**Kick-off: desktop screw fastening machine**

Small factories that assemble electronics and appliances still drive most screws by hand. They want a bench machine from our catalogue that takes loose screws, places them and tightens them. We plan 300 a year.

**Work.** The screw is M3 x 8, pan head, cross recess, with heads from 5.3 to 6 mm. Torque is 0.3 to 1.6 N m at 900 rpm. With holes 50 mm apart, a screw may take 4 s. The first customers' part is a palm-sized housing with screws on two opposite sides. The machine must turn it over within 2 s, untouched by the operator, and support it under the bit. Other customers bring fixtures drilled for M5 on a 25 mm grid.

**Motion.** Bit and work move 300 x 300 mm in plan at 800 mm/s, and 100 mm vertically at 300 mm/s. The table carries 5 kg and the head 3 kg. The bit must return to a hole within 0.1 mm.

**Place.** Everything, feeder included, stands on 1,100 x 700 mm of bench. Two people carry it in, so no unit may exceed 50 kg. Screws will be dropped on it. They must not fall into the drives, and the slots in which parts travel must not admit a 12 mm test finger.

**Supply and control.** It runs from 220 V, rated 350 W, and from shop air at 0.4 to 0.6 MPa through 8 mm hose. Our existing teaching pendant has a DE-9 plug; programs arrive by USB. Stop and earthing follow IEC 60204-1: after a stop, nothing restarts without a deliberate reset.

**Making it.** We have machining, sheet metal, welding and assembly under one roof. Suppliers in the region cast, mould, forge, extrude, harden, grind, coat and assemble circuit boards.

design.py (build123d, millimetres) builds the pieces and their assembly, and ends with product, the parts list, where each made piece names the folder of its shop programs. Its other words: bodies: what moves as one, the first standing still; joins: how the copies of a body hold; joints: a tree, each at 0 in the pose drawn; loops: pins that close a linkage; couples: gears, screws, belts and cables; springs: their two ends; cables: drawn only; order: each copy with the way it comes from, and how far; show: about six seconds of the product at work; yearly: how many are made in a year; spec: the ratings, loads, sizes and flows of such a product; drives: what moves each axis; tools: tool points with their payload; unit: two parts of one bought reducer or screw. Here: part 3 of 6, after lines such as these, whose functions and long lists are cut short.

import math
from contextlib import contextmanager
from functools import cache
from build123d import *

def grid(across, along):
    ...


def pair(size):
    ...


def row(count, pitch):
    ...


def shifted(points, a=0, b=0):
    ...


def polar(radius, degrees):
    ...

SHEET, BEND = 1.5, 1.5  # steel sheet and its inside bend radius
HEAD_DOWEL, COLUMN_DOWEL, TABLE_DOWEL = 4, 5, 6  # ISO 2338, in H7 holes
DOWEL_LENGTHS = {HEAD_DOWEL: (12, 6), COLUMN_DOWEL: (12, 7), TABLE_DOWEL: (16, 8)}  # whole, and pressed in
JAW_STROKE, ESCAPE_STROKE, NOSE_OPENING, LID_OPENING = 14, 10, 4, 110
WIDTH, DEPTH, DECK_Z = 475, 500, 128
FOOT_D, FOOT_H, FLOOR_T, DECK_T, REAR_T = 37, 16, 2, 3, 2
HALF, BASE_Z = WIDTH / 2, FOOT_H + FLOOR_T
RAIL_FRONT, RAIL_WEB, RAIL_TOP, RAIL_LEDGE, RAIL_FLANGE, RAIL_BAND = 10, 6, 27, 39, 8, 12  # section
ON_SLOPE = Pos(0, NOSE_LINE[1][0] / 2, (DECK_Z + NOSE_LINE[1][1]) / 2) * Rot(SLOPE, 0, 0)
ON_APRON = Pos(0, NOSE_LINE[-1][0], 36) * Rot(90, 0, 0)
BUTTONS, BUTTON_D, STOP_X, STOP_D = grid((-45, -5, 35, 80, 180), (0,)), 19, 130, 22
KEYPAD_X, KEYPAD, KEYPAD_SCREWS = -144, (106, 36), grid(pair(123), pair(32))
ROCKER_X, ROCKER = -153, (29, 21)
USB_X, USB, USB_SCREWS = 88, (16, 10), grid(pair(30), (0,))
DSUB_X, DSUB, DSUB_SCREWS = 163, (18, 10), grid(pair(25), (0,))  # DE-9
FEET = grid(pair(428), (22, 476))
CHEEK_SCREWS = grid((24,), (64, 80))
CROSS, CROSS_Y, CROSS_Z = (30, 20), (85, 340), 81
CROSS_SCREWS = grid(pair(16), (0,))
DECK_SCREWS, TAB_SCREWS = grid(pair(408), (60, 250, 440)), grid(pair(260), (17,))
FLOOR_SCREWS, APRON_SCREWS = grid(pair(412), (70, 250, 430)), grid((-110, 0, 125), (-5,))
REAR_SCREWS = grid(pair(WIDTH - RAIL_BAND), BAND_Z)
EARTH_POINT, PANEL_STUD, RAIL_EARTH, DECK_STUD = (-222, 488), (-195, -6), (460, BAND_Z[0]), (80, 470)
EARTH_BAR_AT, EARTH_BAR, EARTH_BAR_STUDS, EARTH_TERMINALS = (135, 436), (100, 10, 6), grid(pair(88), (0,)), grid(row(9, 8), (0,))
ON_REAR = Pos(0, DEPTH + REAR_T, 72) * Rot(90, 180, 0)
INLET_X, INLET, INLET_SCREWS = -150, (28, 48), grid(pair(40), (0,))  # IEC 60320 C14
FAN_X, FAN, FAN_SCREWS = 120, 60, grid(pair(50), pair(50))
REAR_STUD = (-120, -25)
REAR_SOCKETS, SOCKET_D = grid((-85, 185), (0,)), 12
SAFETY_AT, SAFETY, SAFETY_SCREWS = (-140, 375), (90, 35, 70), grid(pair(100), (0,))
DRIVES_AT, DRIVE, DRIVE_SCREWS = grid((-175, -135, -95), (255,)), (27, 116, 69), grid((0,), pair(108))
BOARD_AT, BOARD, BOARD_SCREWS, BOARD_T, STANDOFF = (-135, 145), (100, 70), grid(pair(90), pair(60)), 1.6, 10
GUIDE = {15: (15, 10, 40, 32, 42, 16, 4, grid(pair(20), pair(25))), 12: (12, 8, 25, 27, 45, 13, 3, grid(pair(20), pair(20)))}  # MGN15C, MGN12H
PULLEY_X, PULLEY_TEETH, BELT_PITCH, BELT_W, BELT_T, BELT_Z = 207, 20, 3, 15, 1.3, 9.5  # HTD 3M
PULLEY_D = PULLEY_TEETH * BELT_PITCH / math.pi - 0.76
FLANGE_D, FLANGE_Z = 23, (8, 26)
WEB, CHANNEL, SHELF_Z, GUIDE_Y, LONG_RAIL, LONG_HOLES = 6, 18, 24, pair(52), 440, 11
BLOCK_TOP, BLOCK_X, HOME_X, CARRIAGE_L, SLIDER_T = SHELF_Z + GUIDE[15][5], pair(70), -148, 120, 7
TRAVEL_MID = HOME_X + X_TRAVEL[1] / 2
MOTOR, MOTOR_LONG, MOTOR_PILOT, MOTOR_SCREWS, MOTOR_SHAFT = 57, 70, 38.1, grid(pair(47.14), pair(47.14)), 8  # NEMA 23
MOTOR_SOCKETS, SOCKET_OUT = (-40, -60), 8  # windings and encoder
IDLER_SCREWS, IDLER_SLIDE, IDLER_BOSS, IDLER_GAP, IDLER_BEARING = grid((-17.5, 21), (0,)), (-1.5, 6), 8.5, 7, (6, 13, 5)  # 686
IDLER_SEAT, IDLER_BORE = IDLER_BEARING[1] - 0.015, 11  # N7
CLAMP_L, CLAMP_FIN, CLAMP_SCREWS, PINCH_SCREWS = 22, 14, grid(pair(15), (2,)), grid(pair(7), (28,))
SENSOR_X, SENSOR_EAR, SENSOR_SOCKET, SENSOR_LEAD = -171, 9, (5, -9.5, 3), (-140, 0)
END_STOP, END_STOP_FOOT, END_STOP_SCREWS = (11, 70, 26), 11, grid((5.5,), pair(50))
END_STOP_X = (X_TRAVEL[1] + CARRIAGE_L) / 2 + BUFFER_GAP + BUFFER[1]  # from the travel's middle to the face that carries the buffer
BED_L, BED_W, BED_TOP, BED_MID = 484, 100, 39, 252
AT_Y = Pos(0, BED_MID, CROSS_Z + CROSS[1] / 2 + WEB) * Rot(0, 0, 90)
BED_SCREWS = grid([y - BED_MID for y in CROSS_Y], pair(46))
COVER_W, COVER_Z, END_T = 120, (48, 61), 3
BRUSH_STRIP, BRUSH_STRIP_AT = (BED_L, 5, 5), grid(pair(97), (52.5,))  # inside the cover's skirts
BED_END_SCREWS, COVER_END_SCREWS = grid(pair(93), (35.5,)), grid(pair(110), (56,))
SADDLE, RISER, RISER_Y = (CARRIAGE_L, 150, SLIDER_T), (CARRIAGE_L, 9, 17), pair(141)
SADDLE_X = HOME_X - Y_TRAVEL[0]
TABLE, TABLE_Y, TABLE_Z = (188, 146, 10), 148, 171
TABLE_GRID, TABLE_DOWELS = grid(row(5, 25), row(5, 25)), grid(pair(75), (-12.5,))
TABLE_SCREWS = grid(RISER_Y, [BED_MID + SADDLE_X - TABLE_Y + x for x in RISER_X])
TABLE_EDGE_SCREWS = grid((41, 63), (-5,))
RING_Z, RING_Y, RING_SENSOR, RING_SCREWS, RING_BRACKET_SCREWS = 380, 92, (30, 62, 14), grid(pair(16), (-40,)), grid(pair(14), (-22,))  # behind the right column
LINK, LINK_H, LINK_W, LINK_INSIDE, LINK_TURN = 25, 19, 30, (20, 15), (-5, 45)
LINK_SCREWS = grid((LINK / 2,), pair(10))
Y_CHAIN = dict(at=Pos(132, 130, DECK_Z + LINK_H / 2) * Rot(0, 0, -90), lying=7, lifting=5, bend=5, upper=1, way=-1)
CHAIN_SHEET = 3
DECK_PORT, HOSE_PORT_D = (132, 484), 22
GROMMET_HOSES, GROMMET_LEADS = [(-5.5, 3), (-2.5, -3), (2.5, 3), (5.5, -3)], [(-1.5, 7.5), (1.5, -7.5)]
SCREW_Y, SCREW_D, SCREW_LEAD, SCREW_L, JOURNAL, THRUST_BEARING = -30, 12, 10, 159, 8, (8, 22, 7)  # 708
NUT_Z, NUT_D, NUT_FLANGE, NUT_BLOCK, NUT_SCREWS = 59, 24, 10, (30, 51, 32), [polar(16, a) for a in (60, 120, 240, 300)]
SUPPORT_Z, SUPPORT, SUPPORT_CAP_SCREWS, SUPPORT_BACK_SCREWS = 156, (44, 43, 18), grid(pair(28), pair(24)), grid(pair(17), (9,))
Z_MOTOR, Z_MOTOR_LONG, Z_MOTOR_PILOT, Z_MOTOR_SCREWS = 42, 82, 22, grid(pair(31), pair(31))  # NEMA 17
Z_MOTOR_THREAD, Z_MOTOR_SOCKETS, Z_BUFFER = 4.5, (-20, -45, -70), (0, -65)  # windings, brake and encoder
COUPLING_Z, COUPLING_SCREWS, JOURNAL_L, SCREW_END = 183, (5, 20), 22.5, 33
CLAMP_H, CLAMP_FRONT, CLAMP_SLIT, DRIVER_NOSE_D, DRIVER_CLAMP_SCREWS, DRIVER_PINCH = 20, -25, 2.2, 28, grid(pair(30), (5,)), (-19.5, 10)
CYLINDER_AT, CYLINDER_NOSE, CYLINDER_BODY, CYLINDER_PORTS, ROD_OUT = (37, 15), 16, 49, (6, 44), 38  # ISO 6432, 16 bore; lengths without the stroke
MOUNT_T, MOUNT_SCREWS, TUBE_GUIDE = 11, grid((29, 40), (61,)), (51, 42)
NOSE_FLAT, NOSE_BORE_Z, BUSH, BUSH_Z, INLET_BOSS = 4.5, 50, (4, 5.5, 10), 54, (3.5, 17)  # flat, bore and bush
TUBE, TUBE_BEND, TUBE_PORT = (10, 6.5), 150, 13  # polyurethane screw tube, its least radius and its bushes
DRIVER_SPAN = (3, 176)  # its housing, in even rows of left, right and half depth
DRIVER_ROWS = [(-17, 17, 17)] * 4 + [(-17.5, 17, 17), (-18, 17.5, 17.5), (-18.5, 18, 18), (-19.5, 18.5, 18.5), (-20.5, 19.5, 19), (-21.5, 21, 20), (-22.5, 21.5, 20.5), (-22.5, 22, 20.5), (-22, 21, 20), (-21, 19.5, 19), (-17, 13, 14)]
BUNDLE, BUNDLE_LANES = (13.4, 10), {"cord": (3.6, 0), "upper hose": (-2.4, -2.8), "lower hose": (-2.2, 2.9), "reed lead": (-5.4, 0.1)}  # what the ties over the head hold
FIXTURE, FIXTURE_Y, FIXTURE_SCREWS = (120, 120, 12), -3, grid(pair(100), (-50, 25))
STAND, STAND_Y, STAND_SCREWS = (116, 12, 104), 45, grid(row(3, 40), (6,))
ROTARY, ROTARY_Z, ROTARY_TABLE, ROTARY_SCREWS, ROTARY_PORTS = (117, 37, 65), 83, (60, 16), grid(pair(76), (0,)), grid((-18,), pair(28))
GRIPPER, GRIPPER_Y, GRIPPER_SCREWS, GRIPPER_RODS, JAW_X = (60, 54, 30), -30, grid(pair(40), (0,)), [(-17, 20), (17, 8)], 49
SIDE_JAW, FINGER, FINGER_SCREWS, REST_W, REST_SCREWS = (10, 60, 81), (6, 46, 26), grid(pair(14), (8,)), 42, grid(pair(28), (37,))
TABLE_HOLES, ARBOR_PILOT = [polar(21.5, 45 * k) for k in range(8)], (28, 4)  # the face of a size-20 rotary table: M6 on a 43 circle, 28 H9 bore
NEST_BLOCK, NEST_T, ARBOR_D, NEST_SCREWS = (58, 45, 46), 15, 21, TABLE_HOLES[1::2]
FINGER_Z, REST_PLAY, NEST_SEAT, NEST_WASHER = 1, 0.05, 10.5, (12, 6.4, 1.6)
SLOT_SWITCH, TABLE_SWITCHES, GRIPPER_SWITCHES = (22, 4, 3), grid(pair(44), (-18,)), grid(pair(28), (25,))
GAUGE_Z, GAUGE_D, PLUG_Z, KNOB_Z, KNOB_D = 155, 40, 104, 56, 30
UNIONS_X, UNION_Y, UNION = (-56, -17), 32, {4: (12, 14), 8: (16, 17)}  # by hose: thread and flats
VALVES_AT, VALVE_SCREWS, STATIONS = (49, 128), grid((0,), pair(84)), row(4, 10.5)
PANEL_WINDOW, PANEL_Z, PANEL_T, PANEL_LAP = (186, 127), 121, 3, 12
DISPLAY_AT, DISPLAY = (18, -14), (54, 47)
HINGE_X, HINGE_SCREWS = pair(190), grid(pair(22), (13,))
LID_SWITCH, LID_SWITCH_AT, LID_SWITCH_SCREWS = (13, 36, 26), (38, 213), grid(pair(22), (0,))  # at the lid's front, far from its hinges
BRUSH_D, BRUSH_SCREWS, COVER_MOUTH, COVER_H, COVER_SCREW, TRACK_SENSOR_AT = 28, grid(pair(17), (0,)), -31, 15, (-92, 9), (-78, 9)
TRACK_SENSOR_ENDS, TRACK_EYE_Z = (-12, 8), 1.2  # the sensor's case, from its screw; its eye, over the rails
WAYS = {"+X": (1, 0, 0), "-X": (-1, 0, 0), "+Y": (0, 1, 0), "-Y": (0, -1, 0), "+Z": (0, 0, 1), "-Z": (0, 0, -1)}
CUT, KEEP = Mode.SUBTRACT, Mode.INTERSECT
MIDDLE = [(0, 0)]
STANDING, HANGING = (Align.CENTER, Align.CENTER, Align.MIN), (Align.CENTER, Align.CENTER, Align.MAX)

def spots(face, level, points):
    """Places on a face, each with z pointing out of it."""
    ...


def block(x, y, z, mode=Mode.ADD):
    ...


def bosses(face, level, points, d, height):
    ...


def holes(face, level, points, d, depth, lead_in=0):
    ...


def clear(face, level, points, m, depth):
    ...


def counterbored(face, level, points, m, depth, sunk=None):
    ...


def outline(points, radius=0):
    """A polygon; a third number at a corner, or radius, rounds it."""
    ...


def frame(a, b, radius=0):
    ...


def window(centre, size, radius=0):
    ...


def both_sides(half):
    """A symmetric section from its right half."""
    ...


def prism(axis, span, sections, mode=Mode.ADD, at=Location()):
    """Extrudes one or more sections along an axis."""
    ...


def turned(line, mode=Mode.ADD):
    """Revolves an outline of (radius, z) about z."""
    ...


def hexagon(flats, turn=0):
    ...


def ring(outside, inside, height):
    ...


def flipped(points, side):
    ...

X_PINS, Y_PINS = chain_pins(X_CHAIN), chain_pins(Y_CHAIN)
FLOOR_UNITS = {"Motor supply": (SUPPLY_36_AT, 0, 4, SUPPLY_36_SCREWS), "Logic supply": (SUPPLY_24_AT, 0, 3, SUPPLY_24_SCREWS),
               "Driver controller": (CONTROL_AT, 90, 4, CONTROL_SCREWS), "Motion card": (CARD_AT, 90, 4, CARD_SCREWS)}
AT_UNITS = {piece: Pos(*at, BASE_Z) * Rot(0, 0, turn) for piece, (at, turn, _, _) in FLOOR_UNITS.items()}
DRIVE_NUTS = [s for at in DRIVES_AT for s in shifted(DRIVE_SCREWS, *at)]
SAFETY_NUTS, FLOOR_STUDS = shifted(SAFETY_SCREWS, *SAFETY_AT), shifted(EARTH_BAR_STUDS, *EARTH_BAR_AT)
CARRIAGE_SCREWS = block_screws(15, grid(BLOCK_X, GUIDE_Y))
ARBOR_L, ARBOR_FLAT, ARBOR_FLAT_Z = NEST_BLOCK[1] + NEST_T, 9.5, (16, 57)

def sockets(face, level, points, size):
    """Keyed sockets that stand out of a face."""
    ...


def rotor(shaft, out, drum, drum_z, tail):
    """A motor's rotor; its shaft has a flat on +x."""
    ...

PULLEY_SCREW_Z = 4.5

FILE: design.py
def toothed_wheel():
    low, top = FLANGE_Z
    bosses("+Z", low + 1, MIDDLE, PULLEY_D, top - low - 2)
    holes("+Z", top, [polar(PULLEY_D / 2 - 0.3, k * 360 / PULLEY_TEETH) for k in range(PULLEY_TEETH)], 1.9, top)
    bosses("+Z", low, MIDDLE, FLANGE_D, 1)
    bosses("+Z", top - 1, MIDDLE, FLANGE_D, 1)


def make_pulley():
    low, top = FLANGE_Z
    with BuildPart() as p:
        toothed_wheel()
        bosses("+Z", 1, MIDDLE, 18, low - 1)
        holes("+Z", top, MIDDLE, MOTOR_SHAFT, top)
        holes("+X", 9, [(0, PULLEY_SCREW_Z)], 4, 9)
    return p.part


def make_idler():
    low, top = FLANGE_Z
    with BuildPart() as p:
        toothed_wheel()
        holes("+Z", top, MIDDLE, IDLER_BORE, top)
        holes("+Z", top, MIDDLE, IDLER_SEAT, (top - low - IDLER_GAP) / 2, 0.3)
        holes("-Z", low, MIDDLE, IDLER_SEAT, (top - low - IDLER_GAP) / 2, 0.3)
    return p.part


def make_belt():  # the band without its teeth
    loop = lambda d: window((0, 0), (2 * PULLEY_X + d, d), d / 2)
    with BuildPart() as p:
        prism("Z", (BELT_Z, BELT_Z + BELT_W), loop(PULLEY_D + 2 * BELT_T))
        prism("Z", (BELT_Z, BELT_Z + BELT_W), loop(PULLEY_D), CUT)
    return p.part


def make_home_sensor():
    with BuildPart() as p:
        prism("X", pair(6), outline(both_sides([(6.7, 0), (6.7, 15), (3, 15), (3, 6)])))
        prism("Z", (0, 3), frame((3, SENSOR_EAR + 4), pair(8), 1))
        clear("+Z", 3, [(SENSOR_EAR, 0)], 3, 3)
        sockets("+X", SENSOR_SOCKET[0] - SOCKET_OUT, [SENSOR_SOCKET[1:]], (5.6, 6))
    return p.part


def make_ring_sensor():
    w, length, h = RING_SENSOR
    with BuildPart() as p:
        prism("Z", (0, h), outline(both_sides([(w / 2, w / 2 - length, 2), (w / 2, w / 2, w / 2 - 1)])))
        holes("+Z", h, MIDDLE, TUBE[0] + 0.2, h, 1)
        clear("+Z", h, RING_SCREWS, 4, h)
        sockets("-Y", w / 2 - length, [(0, h / 2)], (8, 8))
    return p.part


def make_z_motor():
    with BuildPart() as p:
        prism("Z", (-Z_MOTOR_LONG, 0), window((0, 0), (Z_MOTOR, Z_MOTOR), 4))
        bosses("+Z", 0, MIDDLE, Z_MOTOR_PILOT, 2)
        holes("+Z", 0, Z_MOTOR_SCREWS, 3, Z_MOTOR_THREAD)
        sockets("-Y", -Z_MOTOR / 2, grid((0,), Z_MOTOR_SOCKETS), (16, 8))
        holes("+Z", 2, MIDDLE, 5.04, Z_MOTOR_LONG - 2)
        holes("+Z", -8, MIDDLE, 22.4, 26)
    return p.part


def make_z_rotor():
    return rotor(5, 20, 22, (-33.9, -8.1), -72)


SCREW_SHOULDER = SUPPORT[2] - 2 * THRUST_BEARING[2]


def make_ball_screw():
    """Origin: the shoulder under its bearings."""
    with BuildPart() as p:
        turned([(0, -SCREW_L), (5, -SCREW_L), (SCREW_D / 2, 1 - SCREW_L), (SCREW_D / 2, 0), (JOURNAL / 2, 0), (JOURNAL / 2, JOURNAL_L), (3, JOURNAL_L), (3, SCREW_END), (0, SCREW_END)])
        block((2.5, 4), pair(6), (JOURNAL_L + 2, SCREW_END), CUT)
    return p.part


def make_ball_nut():
    with BuildPart() as p:
        bosses("-Z", 0, MIDDLE, 40, NUT_FLANGE)
        block(pair(NUT_BLOCK[0]), pair(50), (-NUT_FLANGE, 0), KEEP)
        bosses("+Z", 0, MIDDLE, NUT_D, NUT_BLOCK[2])
        holes("+Z", NUT_BLOCK[2], MIDDLE, SCREW_D + 0.04, NUT_BLOCK[2] + NUT_FLANGE)
        clear("-Z", -NUT_FLANGE, NUT_SCREWS, 4, NUT_FLANGE)
    return p.part


def make_coupling():
    with BuildPart() as p:
        turned([(3, 0), (10, 0), (10, 10), (8, 10), (8, 11), (10, 11), (10, 14), (8, 14), (8, 15), (10, 15), (10, 25), (2.5, 25), (2.5, 11), (3, 11)])
        holes("+X", 10, grid((0,), COUPLING_SCREWS), 4, 10)
    return p.part


def chain_link(end):
    """From its pin at the origin to its eye; z points to the middle of the bend."""
    bar = lambda start, turn, play=0: Pos(*start) * Rot(0, 0, turn) * frame((-LINK_H / 2 - play, LINK + LINK_H / 2 + play), pair(LINK_H + 2 * play), LINK_H / 2 + play)
    inner = bar((0, 0), 0).cut(*[bar((LINK, 0), turn, 0.1) for turn in LINK_TURN]).faces().sort_by(SortBy.AREA)[-1]
    outer = bar((0, 0), 0).cut(*[bar((0, 0), 180 - turn, 0.1) for turn in LINK_TURN]).faces().sort_by(SortBy.AREA)[-1]
    a, b = LINK_INSIDE[0] / 2, LINK_W / 2
    with BuildPart() as p:
        for side, face in ((1, "+Y"), (-1, "-Y")):
            prism("Y", sorted((side * a, side * (a + 2.4))), inner)
            prism("Y", sorted((side * (b - 2.4), side * b)), outer)
            block((LINK / 2 - 2, LINK / 2 + 2), (side * a, side * b), pair(LINK_H))
            bosses(face, side * (a + 2.4), MIDDLE, 6, 2.4)
            holes(face, side * b, [(LINK, 0)], 6.2, 2.4)
        block((5, 18), pair(2 * a), (-LINK_H / 2, -LINK_INSIDE[1] / 2))
        block((0.5, LINK - 0.5), pair(2 * a - 0.4), (-LINK_H / 2, -LINK_INSIDE[1] / 2))
        if end:
            clear("-Z", -LINK_H / 2, LINK_SCREWS, 3, 2)
        else:
            block((7, 14), pair(2 * a), (LINK_INSIDE[1] / 2, LINK_H / 2))
    return p.part


# ======== Bought: driver and air parts
def oval(left, right, deep):
    """A full oval, between an ellipse and a rounded square."""
    full = lambda v: math.copysign(abs(v) ** 0.7, v)
    points = [((left + right) / 2 + (right - left) / 2 * full(a), deep * full(b)) for a, b in (polar(1, 90 + 30 * k) for k in range(12))]
    return Face(Wire([Edge.make_spline([Vector(*p) for p in points], periodic=True, parameters=list(range(13)))]))


def make_driver():
    """Light blue housing with a ribbed grip and the lever's bulge on the left. Origin: the top of the clamp."""
    low, top = DRIVER_SPAN
    sections = [Plane.XY.offset(low + (top - low) * k / (len(DRIVER_ROWS) - 1)) * oval(*sizes) for k, sizes in enumerate(DRIVER_ROWS)]
    with BuildPart() as p:
        loft(sections)
        prism("Y", pair(14), outline([(-12, 76), (-20, 77), (-24.5, 82, 2), (-24, 165, 4), (-12, 171)]))
        for z in row(12, 5.5):
            left, right, deep = DRIVER_ROWS[int((41 + z - low) / (top - low) * (len(DRIVER_ROWS) - 1))]
            prism("Z", (41 + z, 42.5 + z), frame(pair(60), pair(60)) - oval(left + 1, right - 1, deep - 1), CUT)
        prism("Y", (-25, -18.2), [Pos(-7, 116 + z) * Rot(0, 0, 25) * frame(pair(15), pair(1.2)) for z in row(4, 5)], CUT)
        block((-13, 7), (-25, -19.6), (142, 161), CUT)
        holes("-Y", -25, [(-14, 166), (11, 157), (-17, 117), (7, 117)], 4, 13)
    return p.part


def make_driver_nose():
    with BuildPart() as p:
        prism("Z", (0, 3), outline([polar(16.5 - k % 2 * 0.8, k * 7.5) for k in range(48)]))
        bosses("-Z", 0, MIDDLE, DRIVER_NOSE_D, CLAMP_H)
        holes("-Z", -CLAMP_H, MIDDLE, 12.04, CLAMP_H)
        holes("-Z", -10, MIDDLE, 16.2, 6)
    return p.part


CHUCK_Z, BIT_TOP, BIT_L, CHUCK_MAGNET = -36, -15, 125, (6, 4)


def make_driver_chuck():
    with BuildPart() as p:
        turned([(0, CHUCK_Z), (6, CHUCK_Z), (6.5, CHUCK_Z + 1), (6.5, -29), (9, -28), (9, -CLAMP_H - 0.3), (6, -CLAMP_H - 0.3), (6, -9.9), (8, -9.9), (8, -4.1), (0, -4.1)])
        prism("Z", (CHUCK_Z, BIT_TOP), hexagon(6.37), CUT)  # ISO 1173 D 6.3
        holes("-Z", BIT_TOP, MIDDLE, *CHUCK_MAGNET)
    return p.part


def make_chuck_magnet():
    with BuildPart() as p:
        bosses("+Z", BIT_TOP, MIDDLE, *CHUCK_MAGNET)
    return p.part


def make_driver_plug():
    top = DRIVER_SPAN[1]
    with BuildPart() as p:
        turned([(r, top + z) for r, z in [(0, 0), (7, 0), (7, 5), (8.5, 6), (8.5, 29), (6, 32), (6, 52), (4.5, 57), (0, 57)]])
    return p.part


def make_bit():
    tip = BIT_TOP - BIT_L
    with BuildPart() as p:
        turned([(0, tip), (0.4, tip), (1.5, tip + 2.2), (1.5, tip + 8), (BUSH[0] / 2, tip + 10), (BUSH[0] / 2, CHUCK_Z), (0, CHUCK_Z)])
        prism("Z", (CHUCK_Z - 1, BIT_TOP), hexagon(6.35))
        for a, b in grid((1, -1), (1, -1)):
            block((0.3 * a, 2 * a), (0.3 * b, 2 * b), (tip, tip + 3.5), CUT)
    return p.part


def cylinder_ports(stroke):
    return grid((0,), (CYLINDER_PORTS[0], CYLINDER_PORTS[1] + stroke))


def make_cylinder(stroke, eye):
    """Origin: the shoulder behind its nose; the rod comes out toward -z."""
    top = CYLINDER_BODY + stroke
    with BuildPart() as p:
        bosses("-Z", 0, MIDDLE, CYLINDER_NOSE, 16)
        bosses("+Z", 0, MIDDLE, 17.4, top)
        prism("Z", (0, 12), window((0, 0), (19, 19), 5))
        prism("Z", (top - 10, top), window((0, 0), (19, 19), 5))
        if eye:
            prism("Z", (top, top + 16), window((0, 0), (14, 12), 4))
            holes("-Y", -6, [(0, top + 10)], 6, 12)
        holes("-Z", -16, MIDDLE, 6.04, 40)
        holes("-Z", 20, MIDDLE, 16, stroke + 8)
        holes("+X", 9.5, cylinder_ports(stroke), 5, 4.5)
    return p.part


def make_piston_rod(stroke):
    end = -ROD_OUT - stroke
    with BuildPart() as p:
        turned([(0, end), (2.4, end), (3, end + 0.6), (3, 20), (7.98, 20), (7.98, 28), (0, 28)])
    return p.part


def make_reed_switch():
    with BuildPart() as p:
        bosses("+Z", -3, MIDDLE, 18.4, 6)
        block(pair(7), (8.7, 15), pair(20))
        holes("+Z", 3, MIDDLE, 17.4, 6)
    return p.part


def make_throttle():
    """A banjo on an M5 stem; the hose comes in along +y."""
    with BuildPart() as p:
        turned([(0, -4), (2.5, -4), (2.5, 0), (4, 0), (4, 2), (5, 2), (5, 14), (3.5, 14), (3.5, 16), (1.5, 16), (1.5, 20), (3, 20), (3, 23), (0, 23)])
        bosses("+Y", 0, [(0, 8)], 9, 10)
    return p.part


def make_throttle_collar():
    with BuildPart() as p:
        bosses("+Y", 10, [(0, 8)], 11.5, 7)
        holes("+Y", 17, [(0, 8)], 4.2, 7)
    return p.part


ELBOW, NEEDLE_Y = (-14, 24), (11, -10.5)


def make_table_throttle():
    with BuildPart() as p:
        turned([(0, -4), (2.5, -4), (2.5, 0), (4, 0), (4, 2), (7, 2), (7, 18), (0, 18)])
        prism("Y", ELBOW, window((0, 10), (11, 13), 3))
    return p.part


def make_throttle_needle():
    with BuildPart() as p:
        turned([(0, 16.5), (2.5, 16.5), (2.5, 19), (1.2, 19), (1.2, 23), (2.5, 23), (2.5, 27, 0.5), (0, 27)])
    return p.part


def make_slot_switch():
    with BuildPart() as p:
        Box(*SLOT_SWITCH, align=HANGING)
    return p.part


def make_throttle_knob():
    with BuildPart() as p:
        turned([(0, 18), (7, 18), (7, 34, 4), (0, 34)])
    return p.part


def make_rotary_body():
    w, t, h = ROTARY
    with BuildPart() as p:
        block(pair(w - 22), (-t, 0), pair(h))
        for side in (1, -1):
            prism("X", sorted((side * (w / 2 - 11), side * w / 2)), frame((0.4 - t, 0), pair(h - 0.8), 2))
        clear("-Y", -t, ROTARY_SCREWS, 6, t)
        holes("-Y", -t, ROTARY_SCREWS, 11, 12)
        holes("-Y", -t, grid(pair(52), pair(50)) + grid(pair(76), (17,)) + grid(pair(106), (13,)), 4.2, 6)
        holes("-Y", -t, MIDDLE, 24.04, t - 4)
        holes("-Y", 10 - t, MIDDLE, 30.2, 16)
        holes("+X", w / 2, ROTARY_PORTS, 5, 4.5)
        bosses("+X", w / 2, grid((-6,), pair(52)), 6, 24)
        block(pair(w - 22), [TABLE_SWITCHES[0][1] + y for y in pair(SLOT_SWITCH[1])], (-h / 2, SLOT_SWITCH[2] - h / 2), CUT)
    return p.part


def make_rotary_table():
    t, (d, high) = ROTARY[1], ROTARY_TABLE
    with BuildPart() as p:
        bosses("-Y", -t - 0.3, MIDDLE, d, high - 0.3)
        bosses("+Y", -t - 0.3, MIDDLE, 24, t - 4)
        bosses("+Y", 10.1 - t, MIDDLE, 30, 15.8)
        holes("-Y", -t - high, MIDDLE, ARBOR_PILOT[0], 5)
        holes("-Y", -t - high, TABLE_HOLES, 6, 9)
    return p.part


def make_gripper_body():
    w, d, h = GRIPPER
    with BuildPart() as p:
        Box(w, d, h, align=STANDING)
        holes("+X", w / 2, GRIPPER_RODS + flipped(GRIPPER_RODS, -1), 7.04, w)
        counterbored("+Z", h, GRIPPER_SCREWS, 5, h)
        for z in (14, 25):
            block(pair(w), (-d / 2, 2 - d / 2), (z - 1, z + 1), CUT)
        block(pair(w), (d / 2 - SLOT_SWITCH[2], d / 2), [GRIPPER_SWITCHES[0][1] + z for z in pair(SLOT_SWITCH[1])], CUT)
        holes("-Y", -d / 2, grid(pair(34), (8,)), 4, 4)
        holes("-Y", -d / 2, grid(pair(30), (20,)), 2.5, 4)
    return p.part

def make_gripper_finger():
    t, w, h = FINGER
    with BuildPart() as p:
        prism("X", (0, t), frame(pair(w), (0, h), 4))
        bosses("-X", 0, shifted(GRIPPER_RODS, 0, -FINGER_Z), 7, JAW_X + 10)
        holes("+X", t, FINGER_SCREWS, 4, t)
    return p.part


def make_valve_island():
    with BuildPart() as p:
        block(pair(44), pair(94), (0, 14))
        for x in STATIONS[1:]:
            block((x - 5, x + 5), pair(70), (14, 40))
        clear("+Z", 14, VALVE_SCREWS, 4, 14)
    return p.part


def make_dump_valve():
    """The manifold's first station: it lets the air in, and vents all the others when its coil is off."""
    with BuildPart() as p:
        block([STATIONS[0] + x for x in pair(10)], pair(70), (14, 40))
        bosses("+Z", 40, [(STATIONS[0], -20)], 8, 12)
    return p.part


def make_gauge():
    with BuildPart() as p:
        turned([(0, -22), (GAUGE_D / 2, -22), (GAUGE_D / 2, 0), (24, 0), (24, 4), (22.5, 6), (20, 6), (20, 1), (0, 1)])
    return p.part


def make_gauge_dial():
    with BuildPart() as p:
        bosses("+Z", 1, MIDDLE, 40, 1.5)
        prism("Z", (2.1, 2.5), [Rot(0, 0, 90 + a) * frame((15, 19), pair(0.7)) for a in row(11, 27)], CUT)
        bosses("+Z", 2.5, grid(pair(8), (-12,)), 3.5, 0.8)
        prism("Z", (2.8, 3.3), [window(at, (0.6, 4)) for at in grid(pair(8), (-12,))], CUT)
    return p.part


def make_gauge_needle():
    with BuildPart() as p:
        prism("Z", (2.5, 3.5), Rot(0, 0, 220) * outline([(-8, -1.3), (17, -0.3), (17, 0.3), (-8, 1.3)]))
        bosses("+Z", 2.5, MIDDLE, 4, 1.5)
    return p.part


def make_regulator():
    with BuildPart() as p:
        prism("Z", (-44, -SHEET), window((0, 0), (40, 40), 5))
        bosses("+Z", -SHEET, MIDDLE, KNOB_D, 9)
        prism("Z", (9 - SHEET, 28), outline([polar(14.8 - k % 2, k * 11.25) for k in range(32)]))
    return p.part


def make_cable_bush(d, length):  # without its barbs
    with BuildPart() as p:
        turned([(d / 2 - 0.9, 1.5, 0.6), (d / 2 + 2, 1.5, 0.6), (d / 2 + 2, 0), (d / 2, 0), (d / 2, 0.5 - length), (d / 2 - 0.5, -length), (d / 2 - 0.9, -length)])
    return p.part


def make_grommet():
    """Shuts the deck's port round each hose and lead."""
    r = HOSE_PORT_D / 2
    with BuildPart() as p:
        turned([(0, 1.5), (r + 2.5, 1.5, 1), (r + 2.5, 0), (r, 0), (r, -DECK_T), (r + 1, -DECK_T), (r - 0.5, -DECK_T - 2), (0, -DECK_T - 2)])
        holes("+Z", 1.5, GROMMET_HOSES, 4, 7)
        holes("+Z", 1.5, GROMMET_LEADS, 2.5, 7)
    return p.part


def make_cable_tie():
    with BuildPart() as p:
        prism("Z", pair(3.6), window((0, 0), [s + 2 for s in BUNDLE], BUNDLE[1] / 2))
        block((-BUNDLE[0] / 2 - 5, -BUNDLE[0] / 2), pair(5), pair(5))
        prism("Z", pair(5), window((0, 0), BUNDLE, BUNDLE[1] / 2 - 1), CUT)
    return p.part


def make_blanking_plug():
    with BuildPart() as p:
        turned([(0, 1.5), (7, 1.5, 1), (7, 0), (6.1, 0), (6.1, -SHEET), (6.55, -SHEET - 0.1), (5.8, -7), (5, -7), (5, 0), (0, 0)])
    return p.part


def make_union(hose):
    thread, flats = UNION[hose]
    with BuildPart() as p:
        prism("Z", (0, 7), hexagon(flats))
        bosses("-Z", 0, MIDDLE, thread, 14)
        holes("+Z", 7, MIDDLE, hose + 0.2, 21)
    return p.part


def make_union_collar(hose):
    return ring(hose + 8, hose + 0.2, 3)


def make_round_connector():
    with BuildPart() as p:
        turned([(0, -10), (SOCKET_D / 2, -10), (SOCKET_D / 2, 0), (7.5, 0), (7.5, 6), (5.5, 6), (5.5, 20), (6.5, 20), (6.5, 27), (0, 27)])
    return p.part


def make_pin_cylinder():
    with BuildPart() as p:
        turned([(2.02, -7), (4, -7), (4, 0), (6, 0), (6, 44), (0, 44), (0, 26), (5, 26), (5, 10), (2.02, 10)])
    return p.part


def make_pin_rod():
    """Drawn in: it pushes the escapement's slide out by its stroke."""
    with BuildPart() as p:
        turned([(0, -19), (2, -19), (2, 10 + ESCAPE_STROKE), (4.98, 10 + ESCAPE_STROKE), (4.98, 26), (0, 26)])
    return p.part


def make_brush_motor():
    with BuildPart() as p:
        turned([(2.02, 2.5), (3.5, 2.5), (3.5, 0), (12.5, 0), (12.5, -21), (12.2, -21), (12.2, -50), (0, -50), (0, -16), (4.1, -16), (4.1, -12), (2.02, -12)])
        holes("+Z", 0, BRUSH_SCREWS, 3, 7)
    return p.part


def make_brush_shaft():
    return rotor(4, 20, 8, (-15.9, -12.1), -15.9)


def make_brush():
    with BuildPart() as p:
        prism("Z", (0, 9), outline([polar((BRUSH_D / 2, 6)[k // 2 % 2], k * 7.5) for k in range(48)]))
        holes("+Z", 9, MIDDLE, 4, 9)
        block((1.5, 2.1), pair(3), (0, 9))
    return p.part


def make_track_sensor():
    """Its eye looks at the screws' heads through the slit between rail and cover."""
    with BuildPart() as p:
        prism("Z", (0, 8), frame(pair(11), TRACK_SENSOR_ENDS, 1))
        clear("+Z", 8, MIDDLE, 3, 8)
        prism("Z", (0, 0.5), window((0, TRACK_EYE_Z - TRACK_SENSOR_AT[1]), (7, 2), 0.5), CUT)
    return p.part


def hinge_leaf(side):
    """The axis is x; the leaf lies on y = -3, above the axis or below it."""
    with BuildPart() as p:
        block(pair(36), (-3, -1.5), (side * 3.2, side * 19))
        for span in [pair(15.6)] if side > 0 else [(-18, -8), (8, 18)]:
            bosses("+X", span[0], MIDDLE, 6, span[1] - span[0])
            block(span, (-3, -1.5), (0, side * 3.2))
        if side > 0:
            holes("+X", 18, MIDDLE, 3.04, 36)
        else:
            bosses("+X", -18, MIDDLE, 3, 36)
        clear("+Y", -1.5, [(x, side * z) for x, z in HINGE_SCREWS], 3, 1.5)
    return p.part


# ======== Bought: controls and electronics
def make_button():
    with BuildPart() as p:
        turned([(0, -30), (8, -30), (8, -16), (BUTTON_D / 2, -16), (BUTTON_D / 2, 0), (11, 0), (11, 1), (9.5, 2), (8, 2), (8, 1), (7.5, 1), (7.5, 2.2), (0, 2.6)])
    return p.part


def make_stop_switch():
    with BuildPart() as p:
        turned([(0, -42), (10.5, -42), (10.5, -14), (STOP_D / 2, -14), (STOP_D / 2, 0), (13, 0), (13, 7), (9, 9), (0, 9)])
    return p.part


def make_stop_mushroom():
    with BuildPart() as p:
        turned([(0, 9), (8, 9), (8, 12), (15, 13), (15, 21, 2), (8, 23.5, 12), (0, 23.5)])
    return p.part


KEYS = grid((-41, -29, -17), (-9,)) + [(7, 9), (33, 9), (20, 4), (6, -5), (33, -3), (20, -8), (45, 3), (45, -9)]
KEYPAD_DISPLAY = ((-28, 7), (32, 13))


def make_keypad():
    with BuildPart() as p:
        prism("Z", (-SHEET - 12, -SHEET), window((0, 0), (131, 40), 2))
        prism("Z", (-SHEET, 0.2), window((0, 0), [s - 0.4 for s in KEYPAD], 3))
        prism("Z", (-0.2, 0.2), [window((-28.5, 0), (44, 31), 2), window((24, 0), (54, 31), 2)], CUT)
        prism("Z", (-0.2, 0.8), [window(at, (9.5, 7.5), 2) for at in KEYS])
        holes("+Z", -SHEET, KEYPAD_SCREWS, 3, 6)
    return p.part


def make_keypad_display():
    with BuildPart() as p:
        prism("Z", (-0.2, 0.6), window(*KEYPAD_DISPLAY, 1))
    return p.part


def make_mains_switch():
    w, h = ROCKER[0] / 2 - 0.1, ROCKER[1] - 0.2
    with BuildPart() as p:
        prism("Z", (0, 2), window((0, 0), (34, 25), 1))
        prism("Y", pair(h), outline(both_sides([(w, 0), (w, -SHEET), (w + 0.5, -SHEET - 0.1), (w - 0.4, -14), (w - 1.4, -14), (w - 1, -1), (w - 2.2, -1), (w - 2.2, -22)])))
        block(pair(24), pair(17), (0, 2), CUT)
    return p.part


def make_mains_rocker():
    with BuildPart() as p:
        prism("Y", pair(16.8), outline([(-11.9, 0), (11.9, 0), (11.9, 6), (0, 3.2), (-11.9, 2.5)]))
    return p.part


def make_usb_socket():
    with BuildPart() as p:
        prism("Z", (-SHEET - 8, -SHEET), window((0, 0), (38, 11), 5))
        prism("Z", (-28, 0), window((0, 0), [s - 0.4 for s in USB], 1))
        block(pair(12.5), pair(5.1), (-9, 0), CUT)  # USB type A
        block(pair(11), (0, 1.8), (-9, -0.5))
        holes("+Z", -SHEET, USB_SCREWS, 3, 6)
    return p.part


def make_pendant_socket():
    with BuildPart() as p:
        prism("Z", (-SHEET - 7, -SHEET), window((0, 0), (31, 12.5), 1))
        prism("Z", (-SHEET, 4.5), outline(both_sides([(7.2, -4), (8.6, 4)]), 2))
        holes("+Z", 4.5, grid(row(5, 2.77), (1.42,)) + grid(row(4, 2.77), (-1.42,)), 1.1, 4)
        holes("+Z", -SHEET, DSUB_SCREWS, 3, 6)
    return p.part


def make_mains_inlet():
    with BuildPart() as p:
        prism("Z", (-REAR_T - 7, -REAR_T), window((0, 0), (48, 50), 6))
        prism("Z", (-48, 0.5), window((0, 0), [s - 0.4 for s in INLET], 2))
        prism("Z", (-15, 0.5), outline(both_sides([(12, -18), (12, -6), (7, -1.5)])), CUT)
        holes("+Z", -REAR_T, INLET_SCREWS, 3, 7)
    return p.part


def make_fan():
    with BuildPart() as p:
        prism("Z", (-REAR_T - 15, -REAR_T), window((0, 0), (FAN, FAN), 4))
        holes("+Z", -REAR_T, MIDDLE, FAN - 3, 15)
        bosses("-Z", -REAR_T, MIDDLE, 26, 15)
        prism("Z", (-REAR_T - 12, -REAR_T - 3), [Rot(0, 0, k * 360 / 7) * outline([(12, -1), (29, 3), (29, 4), (12, 1)]) for k in range(7)])
        holes("+Z", -REAR_T, FAN_SCREWS, 4, 15)
    return p.part


def make_cased_unit(size, screws, m, deep):
    """A supply or controller in a slotted case, with its terminals in a step at the rear."""
    w, d, h = size
    with BuildPart() as p:
        Box(w, d, h, align=STANDING)
        block(pair(w), (d / 2 - 14, d / 2), (h / 2, h), CUT)
        prism("Z", (h - 1, h), [window((x, -7), (3, d - 44)) for x in row(int(w / 12), 10)], CUT)
        holes("-Z", 0, screws, m, deep)
    return p.part


def make_safety_relay():
    w, d, h = SAFETY
    with BuildPart() as p:
        block(pair(w + 20), pair(d), (0, 2))
        block(pair(w), pair(d), (2, h - 10))
        block(pair(w - 40), pair(d), (h - 10, h))
        clear("+Z", 2, SAFETY_SCREWS, 4, 2)
    return p.part


def make_earth_bar():
    """Each earth wire has a screw terminal of its own."""
    h = EARTH_BAR[2]
    with BuildPart() as p:
        Box(*EARTH_BAR, align=STANDING)
        clear("+Z", h, EARTH_BAR_STUDS, 4, h)
        holes("+Y", EARTH_BAR[1] / 2, [(x, h / 2) for x, _ in EARTH_TERMINALS], 3.2, EARTH_BAR[1])
        bosses("+Z", h, EARTH_TERMINALS, 6, 3)
        prism("Z", (h + 2, h + 3), [window(at, (1, 7)) for at in EARTH_TERMINALS], CUT)
    return p.part


def make_stepper_drive():
    w, d, h = DRIVE
    with BuildPart() as p:
        block(pair(w), pair(d + 4), (0, 2))
        block(pair(w), pair(d - 18), (2, h - 9))
        block((-2, 8), pair(d - 26), (h - 9, h))
        for z in row(5, 10):
            block((-w / 2, 5 - w / 2), pair(d - 18), (29 + z, 35 + z), CUT)
        clear("+Z", 2, DRIVE_SCREWS, 4, 2)
    return p.part


def make_feeder_display():
    with BuildPart() as p:
        prism("Y", (0.5, PANEL_T), window((0, 0), [s - 0.4 for s in DISPLAY], 1))
        prism("Y", (PANEL_T, PANEL_T + 10), window((0, 0), [s + 12 for s in DISPLAY], 2))
    return p.part


def make_strip_brush():
    """Without its bristles, which reach down to the bed's rim and bend round the saddle."""
    with BuildPart() as p:
        Box(*BRUSH_STRIP)
    return p.part


def make_lid_switch():
    """Switch and actuator have the same case; its back lies on x = 0."""
    deep, long, high = LID_SWITCH
    with BuildPart() as p:
        block((0, deep), pair(long), pair(high))
        holes("-X", 0, LID_SWITCH_SCREWS, 3, 5.5)
    return p.part


def make_earthing_lead():
    """A green coiled lead that lies on the deck's edge, from its eyelet forward; the coils are rings."""
    coils = [(9 - 6.5 * k / 15, 22 + 15 * k) for k in range(16)]
    line = [(0, 18)] + [point for r, s in coils for point in ((0.65 * r, s - 4), (r, s), (r, s + 4), (0.65 * r, s + 8))] + [(0, coils[-1][1] + 14)]
    with BuildPart() as p:
        revolve(Pos(0, 0, 9.7) * Rot(91.6, 0, 0) * (Plane.XZ * outline(line)), Axis((0, 0, 9.7), (0, *polar(1, 181.6))))
        prism("Z", (0, 1), frame(pair(8), (-20, 4), 3.9))
        block(pair(4), (-20, -14), (1, 9))
        clear("+Z", 1, MIDDLE, 4, 1)
    return p.part


# ======== Assembly. Each call is a step of the order; it notes where the copies stand and which body carries them.
# Screws on moving bodies, set screws, rod ends and dowels get medium thread locker or retainer.
PLACES, BODIES, JOINS, STEPS = {}, {"frame": []}, [], [[]]
UP, DOWN, FRONT, BACK, LEFT, RIGHT = (WAYS[k] for k in ("+Z", "-Z", "-Y", "+Y", "-X", "+X"))
MACHINE = Location()


def toward(at, face="+Z"):
    return tuple(round(v, 4) for v in (at * Pos(WAYS[face])).position - at.position)


def copy_of(piece, place, body="frame"):
    PLACES.setdefault(piece, []).append(place)
    name = f"{piece}-{len(PLACES[piece])}"
    BODIES.setdefault(body, []).append(name)
    return name


def step(names, way, travel=60, **how):
    STEPS[-1].append({"put": names, **(how or {"from": way, "travel": travel})})
    return names


def put(piece, places, body="frame", way=None, travel=60, join=None, **how):
    """Copies of one piece; they come along their own z unless a way is given."""
    places = places if isinstance(places, list) else [places]
    names = step([copy_of(piece, place, body) for place in places], way or toward(places[0]), travel, **how)
    JOINS.extend([name, *join] for name in names if join)
    return names[0]


def put_unit(at, parts, way=None, travel=60):
    """The parts of one bought unit, each with its body."""
    return step([copy_of(piece, at, body) for piece, body in parts], way or toward(at), travel)


def on(at, face, level, points):
    return [at * spot for spot in spots(face, level, points)]


def screws(name, body, at, face, level, points):
    return put(name, on(at, face, level, points), body, travel=int(name.rpartition("x")[2]) + 8)


def clinch(m, sheet, body, at, face, level, points):
    put(f"Clinch nut M{m}", on(at, face, level, points), body, travel=4, join=(sheet, "press"))


def dowels(d, piece, body, at, face, level, points):
    """A round dowel and a diamond pin, pressed into a face; the diamond's relief points at the dowel."""
    first, second = (place * Pos(0, 0, -DOWEL_LENGTHS[d][1]) for place in on(at, face, level, points))
    put(f"Dowel {d}", first, body, travel=16, join=(piece, "press"))
    put(f"Diamond pin {d}", Plane(second.position, x_dir=second.position - first.position, z_dir=toward(second)).location, body, travel=16, join=(piece, "press"))


def earth_stud(sheet, at, thickness):
    put("Earth stud", at, way=toward(at, "-Z"), travel=14, join=(sheet, "press"))
    put("Toothed washer", at * Pos(0, 0, thickness), travel=12)
    put("Earth nut", at * Pos(0, 0, thickness + 0.5), travel=12)


def through_panel(parts, nut, at, thickness=SHEET):
    put_unit(at, [(part, "frame") for part in parts])
    put(nut, at * Pos(0, 0, -thickness) * Rot(180, 0, 0), travel=42 if "22" in nut else 30)


def union(hose, at):
    step([copy_of(f"Union {hose}", at), copy_of(f"Union collar {hose}", at * Pos(0, 0, 7))], toward(at))
    put(f"Panel nut M{UNION[hose][0]}", at * Pos(0, 0, -SHEET) * Rot(180, 0, 0), travel=16)


def regulator(at, *path):
    put("Regulator", at, path=path)
    put("Regulator ring", at)


@contextmanager
def aside(name, way=None, travel=80, **how):
    STEPS.append([])
    yield
    steps = STEPS.pop()
    STEPS[-1].append({"group": name, "steps": steps})
    step(["@" + name], way, travel, **how)


def guide(size, rail, count, at, blocks, fixed, moving, way):
    put(rail, at, fixed)
    screws("Cap screw M3x12" if size == 15 else "Cap screw M3x10", fixed, at, "+Z", GUIDE[size][1] - 4.5, grid(row(count, GUIDE[size][2]), (0,)))
    put(f"Guide block {size}", [at * Pos(x, 0, 0) for x in blocks], moving, toward(at, way), count * GUIDE[size][2])


def belt_drive(axis, at, carriage_x, motor_turn=0, fixed="frame"):
    carriage, rotor_body, idler_body = f"{axis} carriage", f"{axis} rotor", f"{axis} idler"
    motor, idler, clamp = at * Pos(PULLEY_X, 0, 0), at * Pos(-PULLEY_X, 0, 0), at * Pos(carriage_x, 0, 0)
    with aside(f"{axis} motor", toward(at, "-Z")):
        step([copy_of("Belt motor", motor * Pos(0, 0, -WEB) * Rot(0, 0, motor_turn), fixed), copy_of("Belt rotor", motor * Pos(0, 0, -WEB), rotor_body)], toward(at))
        put("Pulley", motor, rotor_body)
        screws("Set screw M4x5", rotor_body, motor, "+X", MOTOR_SHAFT / 2 + 4.5, [(0, PULLEY_SCREW_Z)])
    screws("Cap screw M4x12", fixed, motor, "-Z", -WEB - 5, MOTOR_SCREWS)
    put("Idler plate", idler)
    put("Washer M4", on(idler, "+Z", 6, IDLER_SCREWS))
    screws("Cap screw M4x12", fixed, idler, "+Z", 6.8, IDLER_SCREWS)
    upper = IDLER_BOSS + IDLER_BEARING[2] + IDLER_GAP
    with aside(f"{axis} idler wheel", toward(at)):
        wheel = put("Idler", idler, idler_body)
        for z, face in ((IDLER_BOSS, "-Z"), (upper, "+Z")):
            JOINS.append([put_unit(idler * Pos(0, 0, z), [("Idler bearing outer", idler_body), ("Idler bearing inner", fixed)], toward(at, face), 20)[0], wheel, "press"])
            if face == "-Z":
                put("Idler spacer", idler * Pos(0, 0, upper - IDLER_GAP))
    put("Shim", idler * Pos(0, 0, upper + IDLER_BEARING[2]))
    screws("Cap screw M6x25", fixed, idler, "+Z", upper + IDLER_BEARING[2] + 1, MIDDLE)
    put("Belt", at, in_place="wound")  # laid over both wheels with the idler slid in
    put("Home sensor", at * Pos(SENSOR_X, 0, 0))
    screws("Button screw M3x8", fixed, at, "+Z", 3, [(SENSOR_X + SENSOR_EAR, 0)])
    for y in GUIDE_Y:
        guide(15, "Guide rail 15", LONG_HOLES, at * Pos(TRAVEL_MID, y, SHELF_Z), [carriage_x + x - TRAVEL_MID for x in BLOCK_X], fixed, carriage, "-X")
    for turn in (0, 180):
        stop = at * Pos(TRAVEL_MID, 0, SHELF_Z) * Rot(0, 0, turn) * Pos(END_STOP_X, 0, 0)
        put("End stop", stop)
        screws("Cap screw M5x20", fixed, stop, "+Z", END_STOP_FOOT, END_STOP_SCREWS)
        put("Buffer", on(stop, "-X", 0, [(0, BLOCK_TOP + SLIDER_T / 2 - SHELF_Z)]), travel=14)
    with aside(f"{axis} belt clamp", toward(at)):
        put("Belt clamp", clamp, carriage)
        put("Clamp plate", clamp * Pos(0, PULLEY_D / 2 + BELT_T, 0), carriage, toward(at, "+Y"))
        screws("Cap screw M3x10", carriage, clamp, "+Y", PULLEY_D / 2 + BELT_T + 3, PINCH_SCREWS)


def cable_chain(axis, chain, pins, bracket, bracket_at, bolts, body):
    """The moving end goes on its bracket first; then the links are snapped in from the fixed end."""
    with aside(f"{axis} chain bracket", BACK if axis == "X" else RIGHT):
        sheet = put(bracket, bracket_at, body)
        clinch(3, sheet, body, pins[-1], "-Z", -LINK_H / 2 - CHAIN_SHEET, LINK_SCREWS)
        put("Chain end", pins[-1], body)
        screws("Button screw M3x8", body, pins[-1], "+Z", -LINK_INSIDE[1] / 2, LINK_SCREWS)
    screws("Button screw M4x10" if axis == "X" else "Cap screw M4x10", body, bracket_at, *bolts)
    put("Chain end", pins[0])
    screws("Button screw M3x6", "frame", pins[0], "+Z", -LINK_INSIDE[1] / 2, LINK_SCREWS)
    for k, pin in enumerate(pins[1:-1], 1 - chain["lying"]):
        put("Chain link", pin, f"{axis} link {k}" if k > 0 else "frame", in_place="threaded")  # its sides spring over the last link's pins


def board(piece, at):
    put(piece, at * Pos(0, 0, STANDOFF))
    screws("Button screw M3x6", "frame", at, "+Z", STANDOFF + BOARD_T, BOARD_SCREWS)


def throttles(places, body):
    for place in places:
        put_unit(place, [("Throttle", body), ("Throttle collar", body)], travel=20)


def air_cylinder(at, pieces, stroke, fixed, moving, turn, drawn_in=0):
    rod = at * Pos(0, 0, drawn_in)
    step([copy_of(pieces[0], at, fixed), copy_of(pieces[1], rod, moving), *(copy_of(pieces[2], at * Pos(0, 0, z), fixed) for z in (24, 24 + stroke))], toward(at), stroke + 50)
    put("Nose nut", at * Pos(0, 0, -MOUNT_T) * Rot(180, 0, 0) * Rot(0, 0, 30), fixed, travel=stroke + 35)
    put("Nut M6", rod * Pos(0, 0, 8 - ROD_OUT - stroke), moving, toward(at, "-Z"), 20)
    throttles([place * Rot(0, 0, turn) for place in on(at, "+X", 9.5, cylinder_ports(stroke))], fixed)


# ---- Console frame and Y axis
AT_CROSS = [Pos(0, y, CROSS_Z) for y in CROSS_Y]
put("Left side rail", Pos(-HALF, 0, BASE_Z))
put("Cross member", AT_CROSS, way=RIGHT)
put("Right side rail", Pos(HALF, 0, BASE_Z), way=RIGHT)
SIDES = (("Left", "-X", -1), ("Right", "+X", 1))
for hand, face, side in SIDES:
    screws("Countersunk screw M5x16", "frame", MACHINE, face, side * HALF, [s for y in CROSS_Y for s in shifted(CROSS_SCREWS, y, CROSS_Z)])
    put(f"{hand} cheek", Pos(side * HALF, 0, 0), way=FRONT)
    screws("Countersunk screw M4x12", "frame", MACHINE, face, side * HALF, CHEEK_SCREWS)
AT_RAIL_EARTHS = [on(MACHINE, face, -side * (HALF - RAIL_BAND), [RAIL_EARTH])[0] for _, face, side in SIDES[::-1]]
for at in AT_RAIL_EARTHS:
    put("Toothed washer", at, travel=12)
    screws("Button screw M4x6", "frame", at, "+Z", 0.5, MIDDLE)
with aside("Y axis", UP, 140):
    put("Y bed", AT_Y)
    belt_drive("Y", AT_Y, SADDLE_X, -90)
screws("Cap screw M5x30", "frame", AT_Y, "-Z", -WEB - CROSS[1], BED_SCREWS)

# ---- Panels and electronics, wired from above before the decks go on
with aside("front panel", FRONT):
    put("Front panel", MACHINE)
    clinch(3, "Front panel-1", "frame", MACHINE, "-Z", DECK_Z - DECK_T - SHEET, TAB_SCREWS)
    clinch(4, "Front panel-1", "frame", MACHINE, "+Z", BASE_Z + SHEET, APRON_SCREWS)
    earth_stud("Front panel-1", Pos(*PANEL_STUD, BASE_Z), SHEET)
    put_unit(ON_SLOPE * Pos(KEYPAD_X, 0, 0), [("Keypad", "frame"), ("Keypad display", "frame")], toward(ON_SLOPE, "-Z"), 120)
    screws("Button screw M3x6", "frame", ON_SLOPE, "+Z", 0, shifted(KEYPAD_SCREWS, KEYPAD_X))
    for place in on(ON_SLOPE, "+Z", 0, BUTTONS):
        through_panel(["Push button"], "Panel nut M19", place)
    through_panel(["Stop switch", "Stop mushroom"], "Panel nut M22", ON_SLOPE * Pos(STOP_X, 0, 0))
    JOINS.append([put_unit(ON_APRON * Pos(ROCKER_X, 0, 0), [("Mains switch", "frame"), ("Mains rocker", "frame")])[0], "Front panel-1", "snap"])
    for piece, x, points in (("USB socket", USB_X, USB_SCREWS), ("Pendant socket", DSUB_X, DSUB_SCREWS)):
        put(piece, ON_APRON * Pos(x, 0, 0), way=BACK)
        screws("Button screw M3x6", "frame", ON_APRON, "+Z", 0, shifted(points, x))
AT_FLOOR = Pos(0, 0, FOOT_H)
with aside("floor", DOWN, 100):
    put("Floor", AT_FLOOR)
    clinch(4, "Floor-1", "frame", AT_FLOOR, "-Z", 0, DRIVE_NUTS + SAFETY_NUTS)
    put("Standoff", on(AT_FLOOR, "+Z", 0, shifted(BOARD_SCREWS, *BOARD_AT)), way=DOWN, join=("Floor-1", "press"))
    for piece, (_, _, m, points) in FLOOR_UNITS.items():
        put(piece, AT_UNITS[piece])
        screws(f"Cap screw M{m}x5" if piece.endswith("supply") else "Button screw M4x8", "frame", AT_UNITS[piece], "-Z", -FLOOR_T, points)
    put("Stepper drive", [Pos(*at, BASE_Z) for at in DRIVES_AT])
    put("Safety relay", Pos(*SAFETY_AT, BASE_Z))
    screws("Button screw M4x8", "frame", AT_FLOOR, "+Z", FLOOR_T + 2, DRIVE_NUTS + SAFETY_NUTS)
    board("Interface board", AT_FLOOR * Pos(*BOARD_AT, 0))
    put("Bar stud", on(AT_FLOOR, "+Z", 0, FLOOR_STUDS), way=DOWN, travel=20, join=("Floor-1", "press"))
    put("Toothed washer", on(AT_FLOOR, "+Z", FLOOR_T, FLOOR_STUDS), travel=18)
    put("Earth bar", Pos(*EARTH_BAR_AT, BASE_Z + 0.5), travel=18)
    put("Toothed washer", on(AT_FLOOR, "+Z", FLOOR_T + 0.5 + EARTH_BAR[2], FLOOR_STUDS), travel=12)
    put("Earth nut", on(AT_FLOOR, "+Z", FLOOR_T + 1 + EARTH_BAR[2], FLOOR_STUDS), travel=12)
screws("Button screw M4x8", "frame", AT_FLOOR, "-Z", 0, FLOOR_SCREWS + APRON_SCREWS)
put("Foot", on(AT_FLOOR, "-Z", 0, FEET))
with aside("rear panel", BACK):
    put("Rear panel", ON_REAR)
    AT_REAR_STUD = ON_REAR * Pos(*REAR_STUD, 0) * Rot(180, 0, 0)
    earth_stud("Rear panel-1", AT_REAR_STUD, REAR_T)
    put("Mains inlet", ON_REAR * Pos(INLET_X, 0, 0), way=FRONT)
    screws("Button screw M3x8", "frame", ON_REAR, "+Z", 0, shifted(INLET_SCREWS, INLET_X))
    put("Fan", ON_REAR * Pos(FAN_X, 0, 0), way=FRONT)
    screws("Button screw M4x10", "frame", ON_REAR, "+Z", 0, shifted(FAN_SCREWS, FAN_X))
    for place in on(ON_REAR, "+Z", 0, REAR_SOCKETS):
        through_panel(["Round connector"], "Panel nut M12", place, REAR_T)
screws("Button screw M4x10", "frame", MACHINE, "+Y", DEPTH + REAR_T, REAR_SCREWS)

# ---- Right deck and table
AT_DECK = Pos(0, 0, DECK_Z)
AT_DECK_STUDS = {hand: AT_DECK * Pos(*flipped([DECK_STUD], side)[0], 0) * Rot(180, 0, 0) for hand, _, side in SIDES}
with aside("right deck", UP):
    earth_stud(put("Right deck", AT_DECK), AT_DECK_STUDS["Right"], DECK_T)
    put("Deck grommet", AT_DECK * Pos(*DECK_PORT, 0), travel=16, join=("Right deck-1", "snap"))
screws("Countersunk screw M3x8", "frame", AT_DECK, "+Z", 0, [s for s in DECK_SCREWS + TAB_SCREWS if s[0] > 0])
AT_SADDLE, AT_TABLE = AT_Y * Pos(SADDLE_X, 0, BLOCK_TOP), Pos(0, TABLE_Y, TABLE_Z)
put("Saddle", AT_SADDLE, "Y carriage")
screws("Cap screw M3x10", "Y carriage", AT_SADDLE, "+Z", SADDLE[2], CARRIAGE_SCREWS)
screws("Cap screw M4x10", "Y carriage", AT_SADDLE, "+Z", SADDLE[2] - 4, CLAMP_SCREWS)
AT_Y_ENDS = [AT_Y * Rot(0, 0, turn) * Pos(BED_L / 2, 0, 0) for turn in (180, 0)]
put("Y end plate", AT_Y_ENDS[0])
screws("Button screw M3x10", "frame", AT_Y_ENDS[0], "+X", END_T, BED_END_SCREWS)
with aside("Y cover", UP):
    put("Y cover", AT_Y)
    put("Strip brush", [AT_Y * Pos(0, y, z) for y, z in BRUSH_STRIP_AT], way=DOWN, join=("Y cover-1", "glue"))
screws("Button screw M3x10", "frame", AT_Y_ENDS[0], "+X", END_T, COVER_END_SCREWS)
put("Y end plate", AT_Y_ENDS[1])
screws("Button screw M3x10", "frame", AT_Y_ENDS[1], "+X", END_T, BED_END_SCREWS + COVER_END_SCREWS)
put("Riser", [AT_SADDLE * Pos(0, y, SADDLE[2]) for y in RISER_Y], "Y carriage")
put("Table", AT_TABLE, "Y carriage")
screws("Cap screw M4x30", "Y carriage", AT_TABLE, "+Z", -4, TABLE_SCREWS)

# ---- Fixture
AT_GRIPPER, AT_ROTARY = AT_TABLE * Pos(0, GRIPPER_Y, FIXTURE[2]), AT_TABLE * Pos(0, STAND_Y, ROTARY_Z)
AT_NEST = AT_ROTARY * Pos(0, -ROTARY[1] - ROTARY_TABLE[1], 0)
AT_JAWS = {hand: AT_GRIPPER * Rot(0, 0, 90 - 90 * side) * Pos(JAW_X, 0, FINGER_Z) for hand, _, side in SIDES}
dowels(TABLE_DOWEL, "Table-1", "Y carriage", AT_TABLE, "+Z", 0, TABLE_DOWELS)
with aside("fixture frame", UP):
    put("Fixture base", AT_TABLE, "Y carriage")
    put("Rotary stand", AT_TABLE * Pos(0, STAND_Y, FIXTURE[2]), "Y carriage")
    screws("Cap screw M5x16", "Y carriage", AT_TABLE, "-Z", 5.3, shifted(STAND_SCREWS, 0, STAND_Y))
screws("Cap screw M5x16", "Y carriage", AT_TABLE, "+Z", FIXTURE[2] - 5.3, FIXTURE_SCREWS)
step([copy_of("Gripper", AT_GRIPPER, "Y carriage"), *(copy_of("Gripper finger", at, f"{hand.lower()} jaw") for hand, at in AT_JAWS.items()),
      *(copy_of("Gripper switch", at, "Y carriage") for at in [AT_GRIPPER * Pos(x, GRIPPER[1] / 2, z) * Rot(-90, 0, 0) for x, z in GRIPPER_SWITCHES])], UP, 120)
screws("Cap screw M5x35", "Y carriage", AT_GRIPPER, "+Z", GRIPPER[2] - 5.3, GRIPPER_SCREWS)
step([copy_of("Rotary body", AT_ROTARY, "Y carriage"), copy_of("Rotary table", AT_ROTARY, "nest"), *(copy_of("Table switch", at, "Y carriage") for at in on(AT_ROTARY, "-Z", -ROTARY[2] / 2, TABLE_SWITCHES))], FRONT, 130)
screws("Cap screw M6x35", "Y carriage", AT_ROTARY, "-Y", 12 - ROTARY[1], ROTARY_SCREWS)
for place, turn, needle in zip(on(AT_ROTARY, "+X", ROTARY[0] / 2, ROTARY_PORTS), (180, -135), NEEDLE_Y):
    at = place * Rot(0, 0, turn)
    step([copy_of("Table throttle", at, "Y carriage"), copy_of("Throttle knob", at, "Y carriage"), copy_of("Throttle needle", at * Pos(0, needle, 0), "Y carriage")], toward(at), 20)
put("Nest arbor", AT_NEST * Rot(90, 0, 0), "nest")
put("Nest block", AT_NEST, "nest", FRONT, 80)
put("Washer M6", on(AT_NEST, "-Y", -NEST_SEAT, NEST_SCREWS), "nest")
screws("Cap screw M6x20", "nest", AT_NEST, "-Y", -NEST_SEAT - NEST_WASHER[2], NEST_SCREWS)
screws("Set screw M5x12", "nest", AT_NEST, "+Z", ARBOR_FLAT + 12, [(0, -NEST_BLOCK[1] / 2)])
put("Nest disc", AT_NEST * Pos(0, -NEST_BLOCK[1], 0), "nest", FRONT)
screws("Set screw M5x20", "nest", AT_NEST, "+Z", ARBOR_FLAT + 20, [(0, -NEST_BLOCK[1] - NEST_T / 2)])
for hand, at in AT_JAWS.items():
    body = f"{hand.lower()} jaw"
    with aside(f"{hand.lower()} side jaw", toward(at, "+X")):
        put("Side jaw", at, body)
        put("Jaw rest", at, body, toward(at, "-X"))
        screws("Cap screw M4x16", body, at, "+X", SIDE_JAW[0], REST_SCREWS)
    screws("Button screw M4x10", body, at, "+X", SIDE_JAW[0], FINGER_SCREWS)
cable_chain("Y", Y_CHAIN, Y_PINS, "Y chain bracket", AT_TABLE * Pos(TABLE[0] / 2, 0, 0), ("+X", CHAIN_SHEET, TABLE_EDGE_SCREWS), "Y carriage")
